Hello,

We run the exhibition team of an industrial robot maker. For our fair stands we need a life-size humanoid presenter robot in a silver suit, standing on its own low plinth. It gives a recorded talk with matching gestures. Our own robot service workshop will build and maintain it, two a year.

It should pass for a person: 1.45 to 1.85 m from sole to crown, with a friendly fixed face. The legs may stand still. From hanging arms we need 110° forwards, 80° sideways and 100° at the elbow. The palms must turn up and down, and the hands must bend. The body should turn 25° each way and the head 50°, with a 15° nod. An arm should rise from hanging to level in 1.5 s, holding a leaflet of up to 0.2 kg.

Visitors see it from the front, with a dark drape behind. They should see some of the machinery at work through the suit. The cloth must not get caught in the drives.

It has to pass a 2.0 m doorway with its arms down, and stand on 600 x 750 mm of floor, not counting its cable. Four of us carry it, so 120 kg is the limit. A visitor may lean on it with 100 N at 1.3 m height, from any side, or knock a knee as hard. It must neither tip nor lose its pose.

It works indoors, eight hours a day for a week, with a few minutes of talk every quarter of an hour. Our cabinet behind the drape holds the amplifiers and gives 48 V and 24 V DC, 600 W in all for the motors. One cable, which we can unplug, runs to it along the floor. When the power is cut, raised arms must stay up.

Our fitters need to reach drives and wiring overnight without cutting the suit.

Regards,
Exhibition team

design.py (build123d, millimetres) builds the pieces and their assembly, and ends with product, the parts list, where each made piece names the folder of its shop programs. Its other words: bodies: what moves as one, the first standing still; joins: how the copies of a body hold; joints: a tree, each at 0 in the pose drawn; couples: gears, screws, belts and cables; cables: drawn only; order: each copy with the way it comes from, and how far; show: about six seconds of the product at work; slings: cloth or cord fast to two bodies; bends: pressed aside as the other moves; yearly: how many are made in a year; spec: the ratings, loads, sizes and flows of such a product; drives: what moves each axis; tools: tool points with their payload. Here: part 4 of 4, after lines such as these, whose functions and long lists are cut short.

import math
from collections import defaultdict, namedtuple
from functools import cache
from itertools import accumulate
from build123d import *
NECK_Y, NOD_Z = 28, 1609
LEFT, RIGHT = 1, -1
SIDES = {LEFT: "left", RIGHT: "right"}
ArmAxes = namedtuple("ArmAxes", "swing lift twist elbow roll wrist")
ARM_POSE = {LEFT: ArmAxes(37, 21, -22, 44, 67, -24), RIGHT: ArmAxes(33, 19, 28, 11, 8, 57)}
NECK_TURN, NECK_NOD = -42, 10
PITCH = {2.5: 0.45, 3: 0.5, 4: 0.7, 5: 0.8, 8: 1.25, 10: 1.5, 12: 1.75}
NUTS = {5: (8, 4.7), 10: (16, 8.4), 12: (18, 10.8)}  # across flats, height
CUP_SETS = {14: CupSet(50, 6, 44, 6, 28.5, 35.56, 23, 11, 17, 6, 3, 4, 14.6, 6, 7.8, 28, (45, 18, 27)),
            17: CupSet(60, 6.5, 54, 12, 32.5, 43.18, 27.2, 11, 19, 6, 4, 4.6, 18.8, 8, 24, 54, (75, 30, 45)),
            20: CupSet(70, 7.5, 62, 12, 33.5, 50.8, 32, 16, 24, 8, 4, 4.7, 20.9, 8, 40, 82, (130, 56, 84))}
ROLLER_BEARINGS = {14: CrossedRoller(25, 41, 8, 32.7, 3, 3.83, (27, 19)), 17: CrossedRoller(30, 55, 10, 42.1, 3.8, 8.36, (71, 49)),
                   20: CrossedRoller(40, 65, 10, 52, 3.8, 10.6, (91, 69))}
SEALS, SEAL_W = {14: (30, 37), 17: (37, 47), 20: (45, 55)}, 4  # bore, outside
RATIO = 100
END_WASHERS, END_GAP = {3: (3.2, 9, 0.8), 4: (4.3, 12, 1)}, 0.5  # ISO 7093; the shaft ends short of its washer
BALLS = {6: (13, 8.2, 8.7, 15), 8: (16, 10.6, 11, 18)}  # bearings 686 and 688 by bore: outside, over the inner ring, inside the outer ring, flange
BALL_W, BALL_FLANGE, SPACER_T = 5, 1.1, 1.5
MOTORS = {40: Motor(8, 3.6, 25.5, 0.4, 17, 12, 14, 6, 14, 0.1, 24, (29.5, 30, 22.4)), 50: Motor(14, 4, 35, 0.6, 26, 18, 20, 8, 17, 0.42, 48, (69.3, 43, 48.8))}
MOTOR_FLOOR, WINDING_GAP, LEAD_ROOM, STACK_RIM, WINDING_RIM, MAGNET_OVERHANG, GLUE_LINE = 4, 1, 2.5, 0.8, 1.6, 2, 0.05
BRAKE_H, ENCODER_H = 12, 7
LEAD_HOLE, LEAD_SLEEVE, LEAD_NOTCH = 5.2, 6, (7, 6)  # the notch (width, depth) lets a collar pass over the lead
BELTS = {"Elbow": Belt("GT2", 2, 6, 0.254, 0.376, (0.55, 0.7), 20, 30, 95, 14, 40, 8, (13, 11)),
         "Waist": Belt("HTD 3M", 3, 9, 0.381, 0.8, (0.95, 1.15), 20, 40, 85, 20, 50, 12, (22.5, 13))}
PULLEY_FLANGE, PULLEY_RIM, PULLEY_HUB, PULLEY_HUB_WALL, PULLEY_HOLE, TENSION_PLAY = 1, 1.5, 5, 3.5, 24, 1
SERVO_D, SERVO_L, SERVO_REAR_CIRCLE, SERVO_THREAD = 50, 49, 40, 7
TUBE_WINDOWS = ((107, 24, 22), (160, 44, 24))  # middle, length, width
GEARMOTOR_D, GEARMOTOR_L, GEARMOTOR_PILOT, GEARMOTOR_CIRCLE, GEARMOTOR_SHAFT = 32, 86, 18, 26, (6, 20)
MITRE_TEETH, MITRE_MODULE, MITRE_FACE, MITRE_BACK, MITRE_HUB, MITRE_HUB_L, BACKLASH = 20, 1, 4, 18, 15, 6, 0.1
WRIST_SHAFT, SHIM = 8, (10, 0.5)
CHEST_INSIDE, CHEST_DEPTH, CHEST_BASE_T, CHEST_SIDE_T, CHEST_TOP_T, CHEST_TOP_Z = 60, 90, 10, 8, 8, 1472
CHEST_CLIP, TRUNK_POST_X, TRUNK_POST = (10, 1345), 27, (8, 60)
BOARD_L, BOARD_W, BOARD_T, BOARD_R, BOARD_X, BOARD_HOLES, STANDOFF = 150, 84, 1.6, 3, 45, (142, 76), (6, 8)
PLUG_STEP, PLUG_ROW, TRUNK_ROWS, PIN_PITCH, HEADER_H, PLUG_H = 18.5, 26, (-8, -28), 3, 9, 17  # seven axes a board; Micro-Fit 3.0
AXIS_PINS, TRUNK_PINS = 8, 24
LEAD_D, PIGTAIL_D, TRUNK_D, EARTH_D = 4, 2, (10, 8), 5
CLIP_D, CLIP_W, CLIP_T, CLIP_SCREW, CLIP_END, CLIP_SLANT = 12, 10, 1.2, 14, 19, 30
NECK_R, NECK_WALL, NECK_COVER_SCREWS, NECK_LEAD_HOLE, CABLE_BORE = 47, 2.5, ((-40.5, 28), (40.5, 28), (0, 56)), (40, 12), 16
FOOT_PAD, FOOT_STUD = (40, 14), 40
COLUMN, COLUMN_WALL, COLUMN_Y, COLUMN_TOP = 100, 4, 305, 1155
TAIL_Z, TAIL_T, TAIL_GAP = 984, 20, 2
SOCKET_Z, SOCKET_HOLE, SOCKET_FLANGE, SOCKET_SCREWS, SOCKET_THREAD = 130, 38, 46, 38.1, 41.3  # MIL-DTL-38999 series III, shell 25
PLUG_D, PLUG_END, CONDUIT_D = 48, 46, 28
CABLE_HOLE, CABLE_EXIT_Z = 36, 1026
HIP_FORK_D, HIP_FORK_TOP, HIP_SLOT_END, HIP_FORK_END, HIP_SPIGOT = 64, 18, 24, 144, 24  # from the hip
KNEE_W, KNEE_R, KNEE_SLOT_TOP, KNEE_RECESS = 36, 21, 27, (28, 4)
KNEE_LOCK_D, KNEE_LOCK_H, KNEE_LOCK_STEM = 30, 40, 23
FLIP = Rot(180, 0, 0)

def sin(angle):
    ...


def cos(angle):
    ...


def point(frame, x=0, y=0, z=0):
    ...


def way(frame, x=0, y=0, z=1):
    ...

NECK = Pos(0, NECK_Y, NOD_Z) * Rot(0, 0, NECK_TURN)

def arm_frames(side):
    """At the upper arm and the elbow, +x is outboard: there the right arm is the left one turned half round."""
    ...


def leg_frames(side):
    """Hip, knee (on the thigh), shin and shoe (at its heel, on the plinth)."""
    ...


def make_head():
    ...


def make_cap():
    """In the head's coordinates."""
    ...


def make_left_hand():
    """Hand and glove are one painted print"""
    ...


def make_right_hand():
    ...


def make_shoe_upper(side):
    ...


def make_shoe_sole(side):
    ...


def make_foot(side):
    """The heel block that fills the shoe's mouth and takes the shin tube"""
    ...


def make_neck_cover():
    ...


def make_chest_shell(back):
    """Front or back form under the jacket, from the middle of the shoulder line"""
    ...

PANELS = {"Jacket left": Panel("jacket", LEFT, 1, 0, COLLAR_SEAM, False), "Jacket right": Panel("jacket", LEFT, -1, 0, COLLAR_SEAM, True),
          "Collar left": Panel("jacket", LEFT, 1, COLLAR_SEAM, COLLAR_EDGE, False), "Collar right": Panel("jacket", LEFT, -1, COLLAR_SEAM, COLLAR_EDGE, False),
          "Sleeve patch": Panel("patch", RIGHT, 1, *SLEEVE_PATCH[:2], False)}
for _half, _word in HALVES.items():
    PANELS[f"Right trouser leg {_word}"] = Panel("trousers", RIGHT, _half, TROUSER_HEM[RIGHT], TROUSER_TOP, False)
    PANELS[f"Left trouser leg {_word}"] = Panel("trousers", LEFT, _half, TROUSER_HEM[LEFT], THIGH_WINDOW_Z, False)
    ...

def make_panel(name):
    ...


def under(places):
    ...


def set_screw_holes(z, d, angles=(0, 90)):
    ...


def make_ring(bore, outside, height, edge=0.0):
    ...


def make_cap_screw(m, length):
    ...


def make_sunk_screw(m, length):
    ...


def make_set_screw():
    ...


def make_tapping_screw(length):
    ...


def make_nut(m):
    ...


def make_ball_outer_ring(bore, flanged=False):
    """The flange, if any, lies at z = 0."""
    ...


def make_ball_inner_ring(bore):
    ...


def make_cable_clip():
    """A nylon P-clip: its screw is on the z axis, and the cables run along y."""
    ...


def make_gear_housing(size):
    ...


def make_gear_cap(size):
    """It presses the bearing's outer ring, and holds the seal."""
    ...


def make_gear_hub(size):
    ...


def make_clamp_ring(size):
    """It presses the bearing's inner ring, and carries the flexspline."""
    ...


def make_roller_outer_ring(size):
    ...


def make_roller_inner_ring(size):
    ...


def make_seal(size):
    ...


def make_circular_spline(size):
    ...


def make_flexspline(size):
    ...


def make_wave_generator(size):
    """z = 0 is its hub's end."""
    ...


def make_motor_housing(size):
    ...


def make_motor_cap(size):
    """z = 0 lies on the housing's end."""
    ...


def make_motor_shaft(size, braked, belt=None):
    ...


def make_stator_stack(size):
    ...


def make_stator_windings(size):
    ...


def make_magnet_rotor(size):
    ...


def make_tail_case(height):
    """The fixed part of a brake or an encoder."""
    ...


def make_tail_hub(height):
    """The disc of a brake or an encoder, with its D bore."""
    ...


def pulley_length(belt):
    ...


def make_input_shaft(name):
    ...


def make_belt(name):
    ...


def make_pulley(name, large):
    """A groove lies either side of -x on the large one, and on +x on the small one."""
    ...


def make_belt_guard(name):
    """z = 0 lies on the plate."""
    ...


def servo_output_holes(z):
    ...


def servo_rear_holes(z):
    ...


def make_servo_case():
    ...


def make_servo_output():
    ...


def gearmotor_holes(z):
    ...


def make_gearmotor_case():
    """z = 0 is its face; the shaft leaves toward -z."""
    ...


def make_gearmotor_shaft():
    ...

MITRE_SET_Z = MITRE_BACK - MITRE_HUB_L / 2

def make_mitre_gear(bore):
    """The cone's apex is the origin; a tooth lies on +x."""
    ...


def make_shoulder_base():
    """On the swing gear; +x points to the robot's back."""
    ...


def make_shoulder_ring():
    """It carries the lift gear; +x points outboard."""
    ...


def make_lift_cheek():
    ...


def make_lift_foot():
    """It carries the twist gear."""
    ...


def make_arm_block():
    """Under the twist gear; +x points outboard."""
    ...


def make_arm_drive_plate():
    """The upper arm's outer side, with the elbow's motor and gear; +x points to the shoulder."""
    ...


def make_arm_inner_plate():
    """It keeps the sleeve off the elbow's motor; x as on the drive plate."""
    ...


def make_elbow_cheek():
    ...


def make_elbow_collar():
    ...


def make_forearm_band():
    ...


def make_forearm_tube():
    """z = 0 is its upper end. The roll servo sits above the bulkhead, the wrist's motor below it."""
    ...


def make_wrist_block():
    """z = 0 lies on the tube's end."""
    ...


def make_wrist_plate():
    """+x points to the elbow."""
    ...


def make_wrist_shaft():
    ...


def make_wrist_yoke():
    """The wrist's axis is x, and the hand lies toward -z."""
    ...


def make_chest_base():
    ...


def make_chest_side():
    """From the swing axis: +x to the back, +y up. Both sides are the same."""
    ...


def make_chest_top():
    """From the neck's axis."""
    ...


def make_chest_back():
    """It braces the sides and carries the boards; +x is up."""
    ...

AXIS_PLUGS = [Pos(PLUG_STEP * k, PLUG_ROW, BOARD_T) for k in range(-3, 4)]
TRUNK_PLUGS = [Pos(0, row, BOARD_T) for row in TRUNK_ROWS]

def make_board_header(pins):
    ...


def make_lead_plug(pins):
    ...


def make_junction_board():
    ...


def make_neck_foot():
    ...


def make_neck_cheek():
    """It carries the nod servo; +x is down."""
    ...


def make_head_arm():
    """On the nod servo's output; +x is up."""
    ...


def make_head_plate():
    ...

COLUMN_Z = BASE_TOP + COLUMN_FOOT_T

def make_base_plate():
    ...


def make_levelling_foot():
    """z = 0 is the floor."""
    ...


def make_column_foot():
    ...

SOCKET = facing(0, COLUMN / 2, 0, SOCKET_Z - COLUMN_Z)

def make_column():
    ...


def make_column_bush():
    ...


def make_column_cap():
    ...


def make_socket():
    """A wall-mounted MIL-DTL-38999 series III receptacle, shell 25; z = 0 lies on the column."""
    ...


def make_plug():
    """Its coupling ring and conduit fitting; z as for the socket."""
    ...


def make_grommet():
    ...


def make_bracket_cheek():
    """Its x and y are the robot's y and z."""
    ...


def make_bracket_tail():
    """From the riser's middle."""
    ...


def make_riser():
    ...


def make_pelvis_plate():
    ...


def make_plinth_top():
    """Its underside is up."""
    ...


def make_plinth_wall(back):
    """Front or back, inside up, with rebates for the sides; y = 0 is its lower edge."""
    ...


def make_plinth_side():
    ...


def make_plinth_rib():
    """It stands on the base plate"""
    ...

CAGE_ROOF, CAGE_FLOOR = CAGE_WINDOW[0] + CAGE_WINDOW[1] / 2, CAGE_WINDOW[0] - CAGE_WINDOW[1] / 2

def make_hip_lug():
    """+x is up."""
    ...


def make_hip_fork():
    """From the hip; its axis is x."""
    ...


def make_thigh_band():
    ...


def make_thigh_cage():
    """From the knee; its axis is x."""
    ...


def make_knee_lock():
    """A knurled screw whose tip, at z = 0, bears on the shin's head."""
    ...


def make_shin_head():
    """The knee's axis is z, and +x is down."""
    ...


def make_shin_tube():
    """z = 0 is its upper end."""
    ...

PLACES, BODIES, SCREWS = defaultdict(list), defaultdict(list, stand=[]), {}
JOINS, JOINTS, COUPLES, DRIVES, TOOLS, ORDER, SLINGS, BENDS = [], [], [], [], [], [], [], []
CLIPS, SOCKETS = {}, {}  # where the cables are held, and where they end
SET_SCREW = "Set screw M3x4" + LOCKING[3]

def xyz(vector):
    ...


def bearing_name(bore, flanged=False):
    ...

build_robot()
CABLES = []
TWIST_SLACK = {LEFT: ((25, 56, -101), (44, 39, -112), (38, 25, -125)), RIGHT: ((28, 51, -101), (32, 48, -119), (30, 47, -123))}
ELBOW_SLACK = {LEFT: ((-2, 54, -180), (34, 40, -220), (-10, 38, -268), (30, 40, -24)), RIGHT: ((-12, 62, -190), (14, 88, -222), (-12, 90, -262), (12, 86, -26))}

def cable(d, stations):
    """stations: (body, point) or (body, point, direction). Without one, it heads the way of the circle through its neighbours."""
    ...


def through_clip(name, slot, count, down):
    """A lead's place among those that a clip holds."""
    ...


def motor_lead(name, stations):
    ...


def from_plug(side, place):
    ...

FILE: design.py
def wire_arm(side):
    arm, name, half_turn = arm_frames(side), SIDES[side], Rot(0, 0, 90 - 90 * side)
    link, upper, lower, fore = (f"{name} {body}" for body in ("lift link", "upper arm", "elbow link", "forearm"))
    chest = lambda x, y, z: ("chest", Vector(side * x, y, z))
    on = lambda body, at, x, y, z: (body, point(at, side * x, y, z))
    upper_at, lower_at, plugs = arm.upper * half_turn, arm.elbow * half_turn, AXIS_PLUGS[::side]
    round_forearm = lambda body, r, angle, z: on(body, lower_at, r * cos(angle), r * sin(angle), z)
    roll = 90 + ARM_POSE[side].roll
    before = min(85, roll - 36)  # the leads come round to the forearm's windows from this angle

    for k, axis in enumerate(("lift", "twist", "elbow", "roll", "wrist")):
        start, u, v = from_plug(side, plugs[k]), 3.5 * cos(72 * k), 3.5 * sin(72 * k)
        lead = [start, (*chest(84, 143, start[1].Z + 24), (0, 0, 1)), chest(86 + u, 128 + v, 1300), chest(84 + u, 119 + v, 1352), chest(79 + u, 96, 1380 + v),
                *through_clip(f"{name} chest", k, 5, Vector(0, 0, -1)), chest(79 + u, 70 + v, 1304), chest(101, 66 + v, 1280 + u), chest(124 - u, 66 + v, 1304)]
        if axis == "lift":
            motor_lead(f"{name} lift", lead + [chest(130, 56, 1345)])
            continue
        lead += [chest(130 - u, 76 + v, 1352), on(link, arm.lift, -12, 56 + v, -34 + u)]
        if axis == "twist":
            motor_lead(f"{name} twist", lead + [on(link, arm.lift, -2, 50, -50)])
            continue
        held = through_clip(f"{name} link", k, 3, way(arm.lift, z=-1))
        slot = (held[0][1] + held[1][1]) / 2 - CLIPS[f"{name} link"][1].position
        lead += held + [(body, on(body, arm.lift, *at)[1] + slot) for body, at in zip((link, link, upper), TWIST_SLACK[side])]
        lead += through_clip(f"{name} upper arm", k, 3, way(arm.upper, z=-1))
        if axis == "elbow":
            motor_lead(f"{name} elbow", lead + [on(upper, upper_at, -6, 43, -177)])
            continue
        *above, below = ((x, y - LEAD_D * (k - 3), z) for x, y, z in ELBOW_SLACK[side])
        lead += [*[on(upper, upper_at, *at) for at in above], on(lower, lower_at, *below), *through_clip(f"{name} elbow", k, 3, way(arm.elbow, z=-1))]
        if axis == "roll":
            middle = -TUBE_WINDOWS[0][0]
            lead += [round_forearm(lower, 56, before, -112), round_forearm(lower, 54, (roll + before) / 2, -134), round_forearm(fore, 44, roll, middle - 14),
                     (fore, point(arm.fore, 0, SERVO_D / 2, middle), way(arm.fore, 0, -1, 0))]
        else:
            middle = -TUBE_WINDOWS[1][0]
            lead += [round_forearm(lower, 60, before - 3, -120), round_forearm(lower, 62, before + 15, -165), round_forearm(fore, 38, roll, middle + 2),
                     (fore, point(arm.fore, 0, GEARMOTOR_D / 2 - 1, middle + 8), way(arm.fore, 0, -1, 0))]
        cable(LEAD_D, lead)

    start = from_plug(side, plugs[5])
    motor_lead(f"{name} swing", [start, (*chest(62, 142, start[1].Z + 19), (-side * 0.4, 0, 1)), chest(46, 126, 1310), chest(44, 116, 1400), chest(46, 104, 1430)])
    lead = [from_plug(side, plugs[6]), (*chest(54, 142, 1275), (-side, 0, 0.7)), chest(26, 118, 1300)]
    if side == LEFT:
        lead += [chest(8, 70, 1345), ("chest", Vector(0, NECK_Y, 1420), (0, 0, 1)), ("chest", Vector(0, NECK_Y, CHEST_TOP_Z + CHEST_TOP_T), (0, 0, 1))]
    else:
        hole, inlet = NECK_Y + NECK_LEAD_HOLE[0], NECK * Rot(-60, 0, 0)
        lead += [chest(4, 84, 1380), *[("chest", Vector(0, hole, z), (0, 0, 1)) for z in (CHEST_TOP_Z - 12, CHEST_TOP_Z + CHEST_TOP_T + 2)], ("chest", Vector(-12, hole + 3, 1515)),
                 ("neck", point(NECK, -8, 38, -58)), ("neck", point(inlet, 0, SERVO_D / 2, 0), way(inlet, 0, -1, 0))]
    cable(LEAD_D, lead)


def up_the_column(d, x, z):
    """From the socket to the bracket's tail; x and z are its place in the bundle."""
    stand, front, floor = lambda *p: ("stand", Vector(*p)), COLUMN_Y - COLUMN / 2, TAIL_Z + TAIL_T + d / 2 + 0.5
    return [(*stand(COLUMN / 2 - 14, COLUMN_Y + x, SOCKET_Z + z), (-1, 0, 0)), (*stand(-z - 4, COLUMN_Y + x, SOCKET_Z + 50), (0, 0, 1)),
            (*stand(x, COLUMN_Y + z, CABLE_EXIT_Z - 62), (0, 0, 1)), (*stand(x, front + 8, CABLE_EXIT_Z + z), (0, -1, 0)), (*stand(x, front - 3, CABLE_EXIT_Z + z), (0, -1, 0)),
            (*stand(x * (1.2 if z < 0 else 3.2), front - 52, floor), (0, -1, 0))]

def wire_robot():
    for side in SIDES:
        wire_arm(side)
        for k, (d, place, (x, z)) in enumerate(zip(TRUNK_D, TRUNK_PLUGS, ((5.5, -5), (5, 5)))):
            (_, end, _), (_, clip) = from_plug(side, place), CLIPS[f"{SIDES[side]} trunk {k + 1}"]
            held = [("chest", clip.position + Vector(0, 0, dz), (0, 0, 1)) for dz in (-CLIP_W / 2, CLIP_W / 2)]
            cable(d, up_the_column(d, side * x, z) + [("stand", Vector(end.X * 0.6, 164, 1048), (end.X / 200, -0.1, 1)), *held, ("chest", end + Vector(0, 40, -42), (0, 0, 1)), ("chest", end, (0, -1, 0))])
        hip, knee = (at * Rot(0, 0, 90 - 90 * side) for at in leg_frames(side)[:2])
        # An earth lead joins the hip's and the knee's clamp screws; its lugs are left out
        cable(EARTH_D, [("stand", point(hip, HIP_FORK_D / 2, 0, 0), (side, 0, 0)), ("stand", point(hip, 52, side * 10, -26)), ("stand", point(hip, 40, side * 36, -100)),
                        ("stand", point(hip, 30, side * 56, -180)), ("stand", point(knee, 34, side * 34, 40)), ("stand", point(knee, 31, side * 8, 0), way(knee, 0, -side, -0.4))])
    motor_lead("waist", up_the_column(LEAD_D, 0, 12)[:-1] + [("stand", Vector(26, 208, 1007), (0, -1, 0)), ("stand", Vector(30, 176, 1030)), ("stand", Vector(32, 158, 1078))])
    plug = point(Pos(0, COLUMN_Y, COLUMN_Z) * SOCKET, z=PLUG_END)
    cable(CONDUIT_D, [("stand", plug, (1, 0, 0)), ("stand", plug + Vector(84, 78, -62), (-0.2, 1, -0.7)), ("stand", Vector(plug.X - 10, plug.Y + 250, CONDUIT_D / 2), (-0.6, 1, 0))])


wire_robot()


def copies(piece, shape):
    return [at * shape for at in PLACES[piece]]


if __name__ == "__main__":
    assembly = Compound(children=[
        *copies("Base plate", make_base_plate()),  # Base plate
        *copies("Levelling foot", make_levelling_foot()),  # Levelling foot
        *copies("Column foot", make_column_foot()),  # Column foot
        *copies("Column", make_column()),  # Column
        *copies("Column cap", make_column_cap()),  # Column cap
        *copies("Column bush", make_column_bush()),  # Column bush
        *copies("Cable grommet", make_grommet()),  # Cable grommet
        *copies("Base socket", make_socket()),  # Base socket
        *copies("Base plug", make_plug()),  # Base plug
        *copies("Bracket tail", make_bracket_tail()),  # Bracket tail
        *copies("Bracket cheek", make_bracket_cheek()),  # Bracket cheek
        *copies("Plinth top", make_plinth_top()),  # Plinth top
        *copies("Plinth rib", make_plinth_rib()),  # Plinth rib
        *copies("Plinth side", make_plinth_side()),  # Plinth side
        *copies("Plinth front", make_plinth_wall(back=False)),  # Plinth front
        *copies("Plinth back", make_plinth_wall(back=True)),  # Plinth back
        *copies("Pelvis plate", make_pelvis_plate()),  # Pelvis plate
        *copies("Flanged bearing F688 outer ring", make_ball_outer_ring(8, flanged=True)),  # Flanged bearing F688 outer ring
        *copies("Flanged bearing F688 inner ring", make_ball_inner_ring(8)),  # Flanged bearing F688 inner ring
        *copies("Waist input shaft", make_input_shaft("Waist")),  # Waist input shaft
        *copies("Wave generator 20", make_wave_generator(20)),  # Wave generator 20
        *copies("Gear housing 20", make_gear_housing(20)),  # Gear housing 20
        *copies("Crossed roller bearing 20 outer ring", make_roller_outer_ring(20)),  # Crossed roller bearing 20 outer ring
        *copies("Crossed roller bearing 20 inner ring", make_roller_inner_ring(20)),  # Crossed roller bearing 20 inner ring
        *copies("Gear cap 20", make_gear_cap(20)),  # Gear cap 20
        *copies("Shaft seal 20", make_seal(20)),  # Shaft seal 20
        *copies("Gear hub 20", make_gear_hub(20)),  # Gear hub 20
        *copies("Clamp ring 20", make_clamp_ring(20)),  # Clamp ring 20
        *copies("Flexspline 20", make_flexspline(20)),  # Flexspline 20
        *copies("Circular spline 20", make_circular_spline(20)),  # Circular spline 20
        *copies("Motor housing 50", make_motor_housing(50)),  # Motor housing 50
        *copies("Stator 50 stack", make_stator_stack(50)),  # Stator 50 stack
        *copies("Stator 50 windings", make_stator_windings(50)),  # Stator 50 windings
        *copies("Waist motor shaft", make_motor_shaft(50, braked=False, belt="Waist")),  # Waist motor shaft
        *copies("Magnet rotor 50", make_magnet_rotor(50)),  # Magnet rotor 50
        *copies("Ball bearing 688 outer ring", make_ball_outer_ring(8)),  # Ball bearing 688 outer ring
        *copies("Ball bearing 688 inner ring", make_ball_inner_ring(8)),  # Ball bearing 688 inner ring
        *copies("Ball bearing 686 outer ring", make_ball_outer_ring(6)),  # Ball bearing 686 outer ring
        *copies("Ball bearing 686 inner ring", make_ball_inner_ring(6)),  # Ball bearing 686 inner ring
        *copies("Motor cap 50", make_motor_cap(50)),  # Motor cap 50
        *copies("Encoder case", make_tail_case(ENCODER_H)),  # Encoder case
        *copies("Encoder disc", make_tail_hub(ENCODER_H)),  # Encoder disc
        *copies("Lead sleeve", make_ring(LEAD_D + 0.1, LEAD_HOLE - GLUE_LINE, LEAD_SLEEVE)),  # Lead sleeve
        *copies("Spacer ring 8", make_ring(8, 10, SPACER_T)),  # Spacer ring 8
        *copies("Waist gear pulley", make_pulley("Waist", large=True)),  # Waist gear pulley
        *copies("Waist motor pulley", make_pulley("Waist", large=False)),  # Waist motor pulley
        *copies("Waist timing belt", make_belt("Waist")),  # Waist timing belt
        *copies("Waist belt guard", make_belt_guard("Waist")),  # Waist belt guard
        *copies("Hip lug", make_hip_lug()),  # Hip lug
        *copies("Riser", make_riser()),  # Riser
        *copies("Hip fork", make_hip_fork()),  # Hip fork
        *copies("Thigh band", make_thigh_band()),  # Thigh band
        *copies("Thigh cage", make_thigh_cage()),  # Thigh cage
        *copies("Shin head", make_shin_head()),  # Shin head
        *copies("Knee lock screw", make_knee_lock()),  # Knee lock screw
        *copies("Shin tube", make_shin_tube()),  # Shin tube
        *copies("Left shoe sole", make_shoe_sole(LEFT)),  # Left shoe sole
        *copies("Left shoe upper", make_shoe_upper(LEFT)),  # Left shoe upper
        *copies("Left foot", make_foot(LEFT)),  # Left foot
        *copies("Right shoe sole", make_shoe_sole(RIGHT)),  # Right shoe sole
        *copies("Right shoe upper", make_shoe_upper(RIGHT)),  # Right shoe upper
        *copies("Right foot", make_foot(RIGHT)),  # Right foot
        *copies("Chest base plate", make_chest_base()),  # Chest base plate
        *copies("Gear housing 17", make_gear_housing(17)),  # Gear housing 17
        *copies("Crossed roller bearing 17 outer ring", make_roller_outer_ring(17)),  # Crossed roller bearing 17 outer ring
        *copies("Crossed roller bearing 17 inner ring", make_roller_inner_ring(17)),  # Crossed roller bearing 17 inner ring
        *copies("Gear cap 17", make_gear_cap(17)),  # Gear cap 17
        *copies("Shaft seal 17", make_seal(17)),  # Shaft seal 17
        *copies("Gear hub 17", make_gear_hub(17)),  # Gear hub 17
        *copies("Clamp ring 17", make_clamp_ring(17)),  # Clamp ring 17
        *copies("Flexspline 17", make_flexspline(17)),  # Flexspline 17
        *copies("Circular spline 17", make_circular_spline(17)),  # Circular spline 17
        *copies("Shoulder motor shaft", make_motor_shaft(50, braked=True)),  # Shoulder motor shaft
        *copies("Brake case", make_tail_case(BRAKE_H)),  # Brake case
        *copies("Brake disc", make_tail_hub(BRAKE_H)),  # Brake disc
        *copies("Wave generator 17", make_wave_generator(17)),  # Wave generator 17
        *copies("Chest side plate", make_chest_side()),  # Chest side plate
        *copies("Shoulder base", make_shoulder_base()),  # Shoulder base
        *copies("Cable clip", make_cable_clip()),  # Cable clip
        *copies("Shoulder ring", make_shoulder_ring()),  # Shoulder ring
        *copies("Chest top plate", make_chest_top()),  # Chest top plate
        *copies("Strain wave servo case", make_servo_case()),  # Strain wave servo case
        *copies("Strain wave servo output", make_servo_output()),  # Strain wave servo output
        *copies("Neck foot", make_neck_foot()),  # Neck foot
        *copies("Neck cheek", make_neck_cheek()),  # Neck cheek
        *copies("Head arm", make_head_arm()),  # Head arm
        *copies("Head plate", make_head_plate()),  # Head plate
        *copies("Neck cover", make_neck_cover()),  # Neck cover
        *copies("Chest back plate", make_chest_back()),  # Chest back plate
        *copies("Board spacer", make_ring(3.2, *STANDOFF)),  # Board spacer
        *copies("Junction board", make_junction_board()),  # Junction board
        *copies("Axis header", make_board_header(AXIS_PINS)),  # Axis header
        *copies("Axis plug", make_lead_plug(AXIS_PINS)),  # Axis plug
        *copies("Trunk header", make_board_header(TRUNK_PINS)),  # Trunk header
        *copies("Trunk plug", make_lead_plug(TRUNK_PINS)),  # Trunk plug
        *copies("Trunk post", make_ring(4.3, *TRUNK_POST)),  # Trunk post
        *copies("Chest shell", make_chest_shell(back=False)),  # Chest shell
        *copies("Back shell", make_chest_shell(back=True)),  # Back shell
        *copies("Gear housing 14", make_gear_housing(14)),  # Gear housing 14
        *copies("Crossed roller bearing 14 outer ring", make_roller_outer_ring(14)),  # Crossed roller bearing 14 outer ring
        *copies("Crossed roller bearing 14 inner ring", make_roller_inner_ring(14)),  # Crossed roller bearing 14 inner ring
        *copies("Gear cap 14", make_gear_cap(14)),  # Gear cap 14
        *copies("Shaft seal 14", make_seal(14)),  # Shaft seal 14
        *copies("Gear hub 14", make_gear_hub(14)),  # Gear hub 14
        *copies("Clamp ring 14", make_clamp_ring(14)),  # Clamp ring 14
        *copies("Flexspline 14", make_flexspline(14)),  # Flexspline 14
        *copies("Circular spline 14", make_circular_spline(14)),  # Circular spline 14
        *copies("Motor housing 40", make_motor_housing(40)),  # Motor housing 40
        *copies("Stator 40 stack", make_stator_stack(40)),  # Stator 40 stack
        *copies("Stator 40 windings", make_stator_windings(40)),  # Stator 40 windings
        *copies("Twist motor shaft", make_motor_shaft(40, braked=False)),  # Twist motor shaft
        *copies("Magnet rotor 40", make_magnet_rotor(40)),  # Magnet rotor 40
        *copies("Motor cap 40", make_motor_cap(40)),  # Motor cap 40
        *copies("Spacer ring 6", make_ring(6, 8, SPACER_T)),  # Spacer ring 6
        *copies("End washer M3", make_ring(*END_WASHERS[3])),  # End washer M3
        *copies("End washer M4", make_ring(*END_WASHERS[4])),  # End washer M4
        *copies("Wave generator 14", make_wave_generator(14)),  # Wave generator 14
        *copies("Lift foot", make_lift_foot()),  # Lift foot
        *copies("Arm block", make_arm_block()),  # Arm block
        *copies("Upper arm drive plate", make_arm_drive_plate()),  # Upper arm drive plate
        *copies("Flanged bearing F686 outer ring", make_ball_outer_ring(6, flanged=True)),  # Flanged bearing F686 outer ring
        *copies("Flanged bearing F686 inner ring", make_ball_inner_ring(6)),  # Flanged bearing F686 inner ring
        *copies("Elbow input shaft", make_input_shaft("Elbow")),  # Elbow input shaft
        *copies("Elbow motor shaft", make_motor_shaft(40, braked=True, belt="Elbow")),  # Elbow motor shaft
        *copies("Elbow gear pulley", make_pulley("Elbow", large=True)),  # Elbow gear pulley
        *copies("Elbow motor pulley", make_pulley("Elbow", large=False)),  # Elbow motor pulley
        *copies("Elbow timing belt", make_belt("Elbow")),  # Elbow timing belt
        *copies("Elbow belt guard", make_belt_guard("Elbow")),  # Elbow belt guard
        *copies("Upper arm inner plate", make_arm_inner_plate()),  # Upper arm inner plate
        *copies("Elbow cheek", make_elbow_cheek()),  # Elbow cheek
        *copies("Wrist yoke", make_wrist_yoke()),  # Wrist yoke
        *copies("Left hand", make_left_hand()),  # Left hand
        *copies("Mitre gear 8", make_mitre_gear(8)),  # Mitre gear 8
        *copies("Wrist shaft", make_wrist_shaft()),  # Wrist shaft
        *copies("Shim ring", make_ring(WRIST_SHAFT, *SHIM)),  # Shim ring
        *copies("Wrist side plate", make_wrist_plate()),  # Wrist side plate
        *copies("Wrist block", make_wrist_block()),  # Wrist block
        *copies("Wrist gear motor case", make_gearmotor_case()),  # Wrist gear motor case
        *copies("Wrist gear motor shaft", make_gearmotor_shaft()),  # Wrist gear motor shaft
        *copies("Mitre gear 6", make_mitre_gear(6)),  # Mitre gear 6
        *copies("Forearm tube", make_forearm_tube()),  # Forearm tube
        *copies("Forearm band", make_forearm_band()),  # Forearm band
        *copies("Elbow collar", make_elbow_collar()),  # Elbow collar
        *copies("Lift cheek", make_lift_cheek()),  # Lift cheek
        *copies("Right hand", make_right_hand()),  # Right hand
        *copies("Head", make_head()),  # Head
        *copies("Cap", make_cap()),  # Cap
        *copies("Left trouser leg outer", make_panel("Left trouser leg outer")),  # Left trouser leg outer
        *copies("Left trouser leg inner", make_panel("Left trouser leg inner")),  # Left trouser leg inner
        *copies("Left trouser thigh outer", make_panel("Left trouser thigh outer")),  # Left trouser thigh outer
        *copies("Left trouser thigh inner", make_panel("Left trouser thigh inner")),  # Left trouser thigh inner
        *copies("Right trouser leg outer", make_panel("Right trouser leg outer")),  # Right trouser leg outer
        *copies("Right trouser leg inner", make_panel("Right trouser leg inner")),  # Right trouser leg inner
        *copies("Jacket left", make_panel("Jacket left")),  # Jacket left
        *copies("Jacket right", make_panel("Jacket right")),  # Jacket right
        *copies("Collar left", make_panel("Collar left")),  # Collar left
        *copies("Collar right", make_panel("Collar right")),  # Collar right
        *copies("Left upper sleeve outer", make_panel("Left upper sleeve outer")),  # Left upper sleeve outer
        *copies("Left upper sleeve inner", make_panel("Left upper sleeve inner")),  # Left upper sleeve inner
        *copies("Left sleeve elbow outer", make_panel("Left sleeve elbow outer")),  # Left sleeve elbow outer
        *copies("Left sleeve elbow inner", make_panel("Left sleeve elbow inner")),  # Left sleeve elbow inner
        *copies("Left lower sleeve outer", make_panel("Left lower sleeve outer")),  # Left lower sleeve outer
        *copies("Left lower sleeve inner", make_panel("Left lower sleeve inner")),  # Left lower sleeve inner
        *copies("Left sleeve head top", make_panel("Left sleeve head top")),  # Left sleeve head top
        *copies("Left sleeve head back", make_panel("Left sleeve head back")),  # Left sleeve head back
        *copies("Right upper sleeve outer", make_panel("Right upper sleeve outer")),  # Right upper sleeve outer
        *copies("Right upper sleeve inner", make_panel("Right upper sleeve inner")),  # Right upper sleeve inner
        *copies("Right sleeve elbow outer", make_panel("Right sleeve elbow outer")),  # Right sleeve elbow outer
        *copies("Right sleeve elbow inner", make_panel("Right sleeve elbow inner")),  # Right sleeve elbow inner
        *copies("Right lower sleeve outer", make_panel("Right lower sleeve outer")),  # Right lower sleeve outer
        *copies("Right lower sleeve inner", make_panel("Right lower sleeve inner")),  # Right lower sleeve inner
        *copies("Right cuff outer", make_panel("Right cuff outer")),  # Right cuff outer
        *copies("Right cuff inner", make_panel("Right cuff inner")),  # Right cuff inner
        *copies("Sleeve patch", make_panel("Sleeve patch")),  # Sleeve patch
        *copies("Right sleeve head top", make_panel("Right sleeve head top")),  # Right sleeve head top
        *copies("Right sleeve head back", make_panel("Right sleeve head back")),  # Right sleeve head back
        *copies("Cap screw M2.5x12, nylon patch", make_cap_screw(2.5, 12)),  # Cap screw M2.5x12, nylon patch
        *copies("Cap screw M2.5x25, nylon patch", make_cap_screw(2.5, 25)),  # Cap screw M2.5x25, nylon patch
        *copies("Cap screw M3x5, thread lock", make_cap_screw(3, 5)),  # Cap screw M3x5, thread lock
        *copies("Cap screw M3x8, thread lock", make_cap_screw(3, 8)),  # Cap screw M3x8, thread lock
        *copies("Cap screw M3x10, thread lock", make_cap_screw(3, 10)),  # Cap screw M3x10, thread lock
        *copies("Cap screw M3x12, thread lock", make_cap_screw(3, 12)),  # Cap screw M3x12, thread lock
        *copies("Cap screw M3x14, thread lock", make_cap_screw(3, 14)),  # Cap screw M3x14, thread lock
        *copies("Cap screw M3x20, thread lock", make_cap_screw(3, 20)),  # Cap screw M3x20, thread lock
        *copies("Cap screw M4x6, thread lock", make_cap_screw(4, 6)),  # Cap screw M4x6, thread lock
        *copies("Cap screw M4x10, thread lock", make_cap_screw(4, 10)),  # Cap screw M4x10, thread lock
        *copies("Cap screw M4x12, thread lock", make_cap_screw(4, 12)),  # Cap screw M4x12, thread lock
        *copies("Cap screw M4x70, thread lock", make_cap_screw(4, 70)),  # Cap screw M4x70, thread lock
        *copies("Cap screw M5x10, thread lock", make_cap_screw(5, 10)),  # Cap screw M5x10, thread lock
        *copies("Cap screw M5x12, thread lock", make_cap_screw(5, 12)),  # Cap screw M5x12, thread lock
        *copies("Cap screw M5x16, thread lock", make_cap_screw(5, 16)),  # Cap screw M5x16, thread lock
        *copies("Cap screw M5x50, thread lock", make_cap_screw(5, 50)),  # Cap screw M5x50, thread lock
        *copies("Cap screw M8x25", make_cap_screw(8, 25)),  # Cap screw M8x25
        *copies("Cap screw M8x70", make_cap_screw(8, 70)),  # Cap screw M8x70
        *copies("Cap screw M10x35", make_cap_screw(10, 35)),  # Cap screw M10x35
        *copies("Cap screw M10x50", make_cap_screw(10, 50)),  # Cap screw M10x50
        *copies("Cap screw M10x55", make_cap_screw(10, 55)),  # Cap screw M10x55
        *copies("Cap screw M12x30", make_cap_screw(12, 30)),  # Cap screw M12x30
        *copies("Cap screw M12x130", make_cap_screw(12, 130)),  # Cap screw M12x130
        *copies("Countersunk screw M3x10, thread lock", make_sunk_screw(3, 10)),  # Countersunk screw M3x10, thread lock
        *copies("Countersunk screw M4x12, thread lock", make_sunk_screw(4, 12)),  # Countersunk screw M4x12, thread lock
        *copies("Nut M5", make_nut(5)),  # Nut M5
        *copies("Nut M10", make_nut(10)),  # Nut M10
        *copies("Nut M12", make_nut(12)),  # Nut M12
        *copies("Set screw M3x4, thread lock", make_set_screw()),  # Set screw M3x4, thread lock
        *copies("Tapping screw 2.9x16", make_tapping_screw(16)),  # Tapping screw 2.9x16
    ])


def made(material, finish):
    return {"material": material, "finish": finish}


def bought(name, material, finish, grams, threads=(), **more):
    return {"bought": name, "material": material, "finish": finish, "grams": grams, **({"threads": list(threads)} if threads else {}), **more}


def threads(places, m, depth, male=False):
    return [{"male": male, "d": m, "pitch": PITCH.get(m, 2.54), "from": xyz(at.position), "to": xyz(point(at, z=-depth))} for at in places]


ALUMINIUM, STEEL, SHAFT_STEEL = made("aluminium 6061-T6", "aluminium"), made("mild steel S235", "#34363a paint"), made("steel C45", "bright steel")
BLACK_ALUMINIUM, SKIN, GLOVE = made("aluminium 6061-T6", "black anodised aluminium"), made("PA12", "#e3cfa8 paint"), made("PA12", "#c4c6c4 paint")
PIECES = {
    **dict.fromkeys(["Shoulder base", "Shoulder ring", "Lift cheek", "Lift foot", "Arm block", "Upper arm drive plate", "Upper arm inner plate", "Elbow cheek", "Elbow collar",
                     "Forearm tube", "Wrist block", "Wrist side plate", "Wrist yoke", "Chest base plate", "Chest side plate", "Chest top plate", "Chest back plate", "Neck foot",
                     "Neck cheek", "Head arm", "Head plate", "Riser", "Pelvis plate", "Hip lug", "Hip fork", "Shin head"], ALUMINIUM),
    **dict.fromkeys(["Base plate", "Column", "Column foot", "Column cap", "Column bush", "Bracket cheek", "Bracket tail", "Shin tube"], STEEL),
    **dict.fromkeys(["Shoulder motor shaft", "Twist motor shaft", "Wrist shaft"], SHAFT_STEEL),
    **dict.fromkeys(["Forearm band", "Thigh band"], made("acetal (POM)", "black plastic")),
    **dict.fromkeys(["Plinth front", "Plinth back", "Plinth side", "Plinth rib"], made("plywood", "#c9c9c4 paint")),
    **dict.fromkeys(["Chest shell", "Back shell"], made("PA12", "#26262a plastic")),
    "Plinth top": made("plywood", "#e0301c paint"),
    "Thigh cage": {**ALUMINIUM, "threads": threads([Pos(0, 0, CAGE_FLOOR)], 12, CAGE_FLOOR - KNEE_SLOT_TOP)},
    "Knee lock screw": {**made("brass C360", "brass"), "threads": threads([FLIP], 12, KNEE_LOCK_STEM - 3, male=True)},
    "Head": SKIN, "Neck cover": SKIN, "Left hand": GLOVE, "Right hand": GLOVE,
    "Junction board": made("FR4", "green plastic"),
    **{name: made("fabric", "clear" if panel.clear else "silver") for name, panel in PANELS.items()},
    **{name: {"bought": standard, "finish": "blackened steel"} for name, standard in SCREWS.items()},
    **{f"Nut M{m}": {"bought": f"ISO4032 M{m}"} for m in NUTS},
    SET_SCREW: {"bought": "ISO4026 M3x4"},
    "Tapping screw 2.9x16": {"bought": "TAPPING 2.9x16"},
    "Cap": bought("baseball cap, mesh back, adjustable strap", "fabric", "#232a5c plastic", 90),
    "Levelling foot": bought("levelling foot M10 x 40 with a moulded base of 40, 150 kg", "zinc steel", "zinc steel", 45, threads([Pos(0, 0, FOOT_PAD[1] + FOOT_STUD)], 10, FOOT_STUD, male=True)),
    "Base socket": bought("circular connector MIL-DTL-38999 III, flange socket, shell 25, keyed, 128 contacts of 5 A: power inlet 48 V and 24 V DC, and signals", "aluminium",
                          "#3c4038 paint", 75, threads([Pos(0, 0, 21)], SOCKET_THREAD, 16, male=True)),
    "Base plug": bought("circular connector MIL-DTL-38999 III, plug, shell 25, with coupling ring and conduit fitting", "aluminium", "#1c1c1c paint", 110,
                        threads([Pos(0, 0, 21)], SOCKET_THREAD, 13)),
    "Cable grommet": bought("rubber grommet for a 36 mm hole, 36 x 30, 4 mm panel", "rubber", "black rubber", 5, flexible=True),
    "Cable clip": bought("nylon P-clip 12 mm, 10 wide, M4, black", "PA6", "black plastic", 0.95, flexible=True),
    "Lead sleeve": bought(f"neoprene cable sleeve for a {LEAD_D} mm lead, {LEAD_SLEEVE} long", "rubber CR", "black rubber", 0.06, flexible=True),
    "Trunk post": bought("steel round spacer M4 x 60, plain, outside 8", "steel", "zinc steel", 17),
    "Board spacer": bought("aluminium round spacer M3 x 8, plain, outside 6", "aluminium", "aluminium", 0.44),
    "Shim ring": bought("shim ring 8 x 10 x 0.5, steel", "steel", "bright steel", 0.1),
    "End washer M3": bought("large or penny washer ISO7093 M3, 9 x 0.8, zinc steel", "mild steel", "zinc steel", 0.35),
    "End washer M4": bought("large or penny washer ISO7093 M4, 12 x 1, zinc steel", "mild steel", "zinc steel", 0.77),
}
for _kind, _pins in (("Axis", AXIS_PINS), ("Trunk", TRUNK_PINS)):
    _pair = f"wire-to-board connector, header and latching plug, keyed, {PIN_PITCH} mm pitch, {_pins} ways, 5 A"
    PIECES |= {f"{_kind} header": bought(_pair, "PA6-GF30", "black plastic", _pins / 6), f"{_kind} plug": bought(_pair, "PA6", "black plastic", _pins / 6)}
for _name in SIDES.values():
    PIECES[f"{_name.title()} foot"] = made("PA12", "white plastic")
    PIECES[f"{_name.title()} shoe upper"] = bought(f"slip-on shoe, {_name}, size 24.5", "leather", "silver", 90)
    PIECES[f"{_name.title()} shoe sole"] = bought(f"slip-on shoe, {_name}, size 24.5", "rubber", "#d9d9d4 plastic", 200)
for _size, _set in CUP_SETS.items():
    _b, _reducer = ROLLER_BEARINGS[_size], f"strain wave reducer, cup component set {_size}, {RATIO} to 1, {_set.rated} N m, input bore {_set.shaft}"
    _roller = f"crossed roller bearing {_b.bore} x {_b.od} x {_b.width}, split outer ring, {_b.kn} kN"
    PIECES |= {
        f"Gear housing {_size}": ALUMINIUM, f"Gear cap {_size}": ALUMINIUM, f"Gear hub {_size}": SHAFT_STEEL, f"Clamp ring {_size}": SHAFT_STEEL,
        f"Circular spline {_size}": bought(_reducer, "cast iron", "grey steel", _set.grams[0]),
        f"Flexspline {_size}": bought(_reducer, "alloy steel", "bright steel", _set.grams[1]),
        f"Wave generator {_size}": bought(_reducer, "bearing steel", "bright steel", _set.grams[2], threads(set_screw_holes(-_set.hub_top / 2, _set.hub), 3, (_set.hub - _set.shaft) / 2)),
        f"Crossed roller bearing {_size} outer ring": bought(_roller, "bearing steel", "ground steel", _b.grams[0]),
        f"Crossed roller bearing {_size} inner ring": bought(_roller, "bearing steel", "ground steel", _b.grams[1]),
        f"Shaft seal {_size}": bought(f"rotary shaft seal {SEALS[_size][0]} x {SEALS[_size][1]} x {SEAL_W}, type G, nbr", "rubber NBR", "black rubber", _size / 7)}
for _size, _m in MOTORS.items():
    _kit = f"frameless torque motor {_size} x {_m.stack}, bore {_m.bore}, {_m.torque} N m"
    PIECES |= {
        f"Motor housing {_size}": BLACK_ALUMINIUM, f"Motor cap {_size}": BLACK_ALUMINIUM,
        f"Stator {_size} stack": bought(_kit, "laminated silicon steel", "steel", _m.grams[0]),
        f"Stator {_size} windings": bought(_kit, "copper, potted", "copper", _m.grams[1]),
        f"Magnet rotor {_size}": bought(_kit, "steel ring with neodymium magnets", "nickel", _m.grams[2])}
for _bore, (_od, *_) in BALLS.items():
    _flanged = f"flanged ball bearing F68{_bore}, {_bore} x {_od} x {BALL_W}, sealed 2RS"
    PIECES |= {
        f"{bearing_name(_bore)} outer ring": {"bought": f"BEARING 68{_bore}"}, f"{bearing_name(_bore)} inner ring": {"bought": f"BEARING 68{_bore}"},
        f"{bearing_name(_bore, True)} outer ring": bought(_flanged, "bearing steel", "bright steel", _bore / 2.5),
        f"{bearing_name(_bore, True)} inner ring": bought(_flanged, "bearing steel", "bright steel", _bore / 6),
        f"Spacer ring {_bore}": bought(f"bearing spacer ring {_bore} x {_bore + 2} x {SPACER_T}, steel", "steel", "bright steel", 0.3),
        f"Mitre gear {_bore}": bought(f"mitre gear, module {MITRE_MODULE}, {MITRE_TEETH} teeth, bore {_bore}, hardened", "steel C45", "blackened steel", 15,
                                      threads(set_screw_holes(MITRE_SET_Z, MITRE_HUB, [0]), 3, (MITRE_HUB - _bore) / 2))}
for _name, _belt in BELTS.items():
    _bore = CUP_SETS[_belt.gear].shaft
    _set_screws = threads(set_screw_holes(pulley_length(_belt) - PULLEY_HUB / 2, _bore + 2 * PULLEY_HUB_WALL), 3, PULLEY_HUB_WALL)
    PIECES |= {
        f"{_name} input shaft": SHAFT_STEEL, f"{_name} motor shaft": SHAFT_STEEL, f"{_name} belt guard": made("PA12", "#b8b8b4 plastic"),
        f"{_name} timing belt": bought(f"timing belt {_belt.name}, {_belt.pitch} mm pitch, {_belt.width} wide, endless, {_belt.pitch * _belt.teeth} long", "rubber", "black rubber",
                                       _belt.pitch ** 2 / 2, flexible=True),
        **{f"{_name} {_end} pulley": bought(f"timing pulley {_belt.name}, {_teeth} teeth, {_belt.width} mm belt, bore {_bore}", "aluminium 6061", "aluminium",
                                            round((_teeth * _belt.pitch) ** 2 / 420, 1), _set_screws) for _end, _teeth in (("gear", _belt.large), ("motor", _belt.small))}}
_brake, _encoder = "spring-applied brake 0.3 N m, 24 V, bore 6, 39 x 12", "absolute encoder kit, 17 bit multiturn, serial, 5 V, bore 6, 39 x 7"
_servo = "strain wave servo actuator, size 11, 100 to 1, 5 N m, 24 V 20 W, with crossed roller bearing and absolute encoder"
_gearmotor = "planetary gear motor 32 mm, brushless, 24 V 10 W, 40 rpm, 2 N m, absolute encoder"
PIECES |= {
    "Brake case": bought(_brake, "steel", "zinc steel", 55), "Brake disc": bought(_brake, "steel", "bright steel", 15),
    "Encoder case": bought(_encoder, "PC", "black plastic", 9), "Encoder disc": bought(_encoder, "aluminium", "aluminium", 3),
    "Strain wave servo case": bought(_servo, "aluminium", "#1c1c1e paint", 260, threads(servo_rear_holes(SERVO_L), 3, SERVO_THREAD + 1)),
    "Strain wave servo output": bought(_servo, "steel", "bright steel", 50, threads(under(servo_output_holes(0)), 3, SERVO_THREAD + 1)),
    "Wrist gear motor case": bought(_gearmotor, "steel", "#1c1c1e paint", 270, threads(gearmotor_holes(0), 3, 6)),
    "Wrist gear motor shaft": bought(_gearmotor, "steel", "bright steel", 7)}


def gesture(seconds, waist, turn, nod, left, right):
    move = {"waist": waist, "neck turn": turn - NECK_TURN, "neck nod": nod - NECK_NOD}
    for side, angles in ((LEFT, left), (RIGHT, right)):
        move |= {f"{SIDES[side]} {axis}": angle - drawn for axis, angle, drawn in zip(ArmAxes._fields, angles, ARM_POSE[side])}
    return {"move": move, "seconds": seconds}


product = {
    "name": "Humanoid presenter robot",
    "yearly": 2,
    "pieces": {name: piece if "bought" in piece else {"folder": name.lower().replace(" ", "_"), **piece} for name, piece in PIECES.items() if name in PLACES},
    "bodies": dict(BODIES),
    "joins": JOINS,
    "joints": JOINTS,
    "couples": COUPLES,
    "drives": DRIVES,
    "tools": TOOLS,
    "slings": SLINGS,
    "bends": BENDS,
    "cables": CABLES,
    "order": ORDER,
    "show": [gesture(1.6, 0, 0, 0, (30, 18, -10, 55, 30, 0), (42, 24, 10, 52, 40, 10)),
             gesture(1.8, 18, 35, -6, (40, 26, 18, 26, -25, 30), (26, 14, -16, 50, 62, -20)),
             gesture(1.2, 0, 0, 12, (29, 18, -16, 46, 40, -10), (26, 16, -10, 40, 40, -10)),
             gesture(1.4, 0, NECK_TURN, NECK_NOD, ARM_POSE[LEFT], ARM_POSE[RIGHT])],
    "spec": {"grams": 100000, "volts": 48, "watts": 600},
}
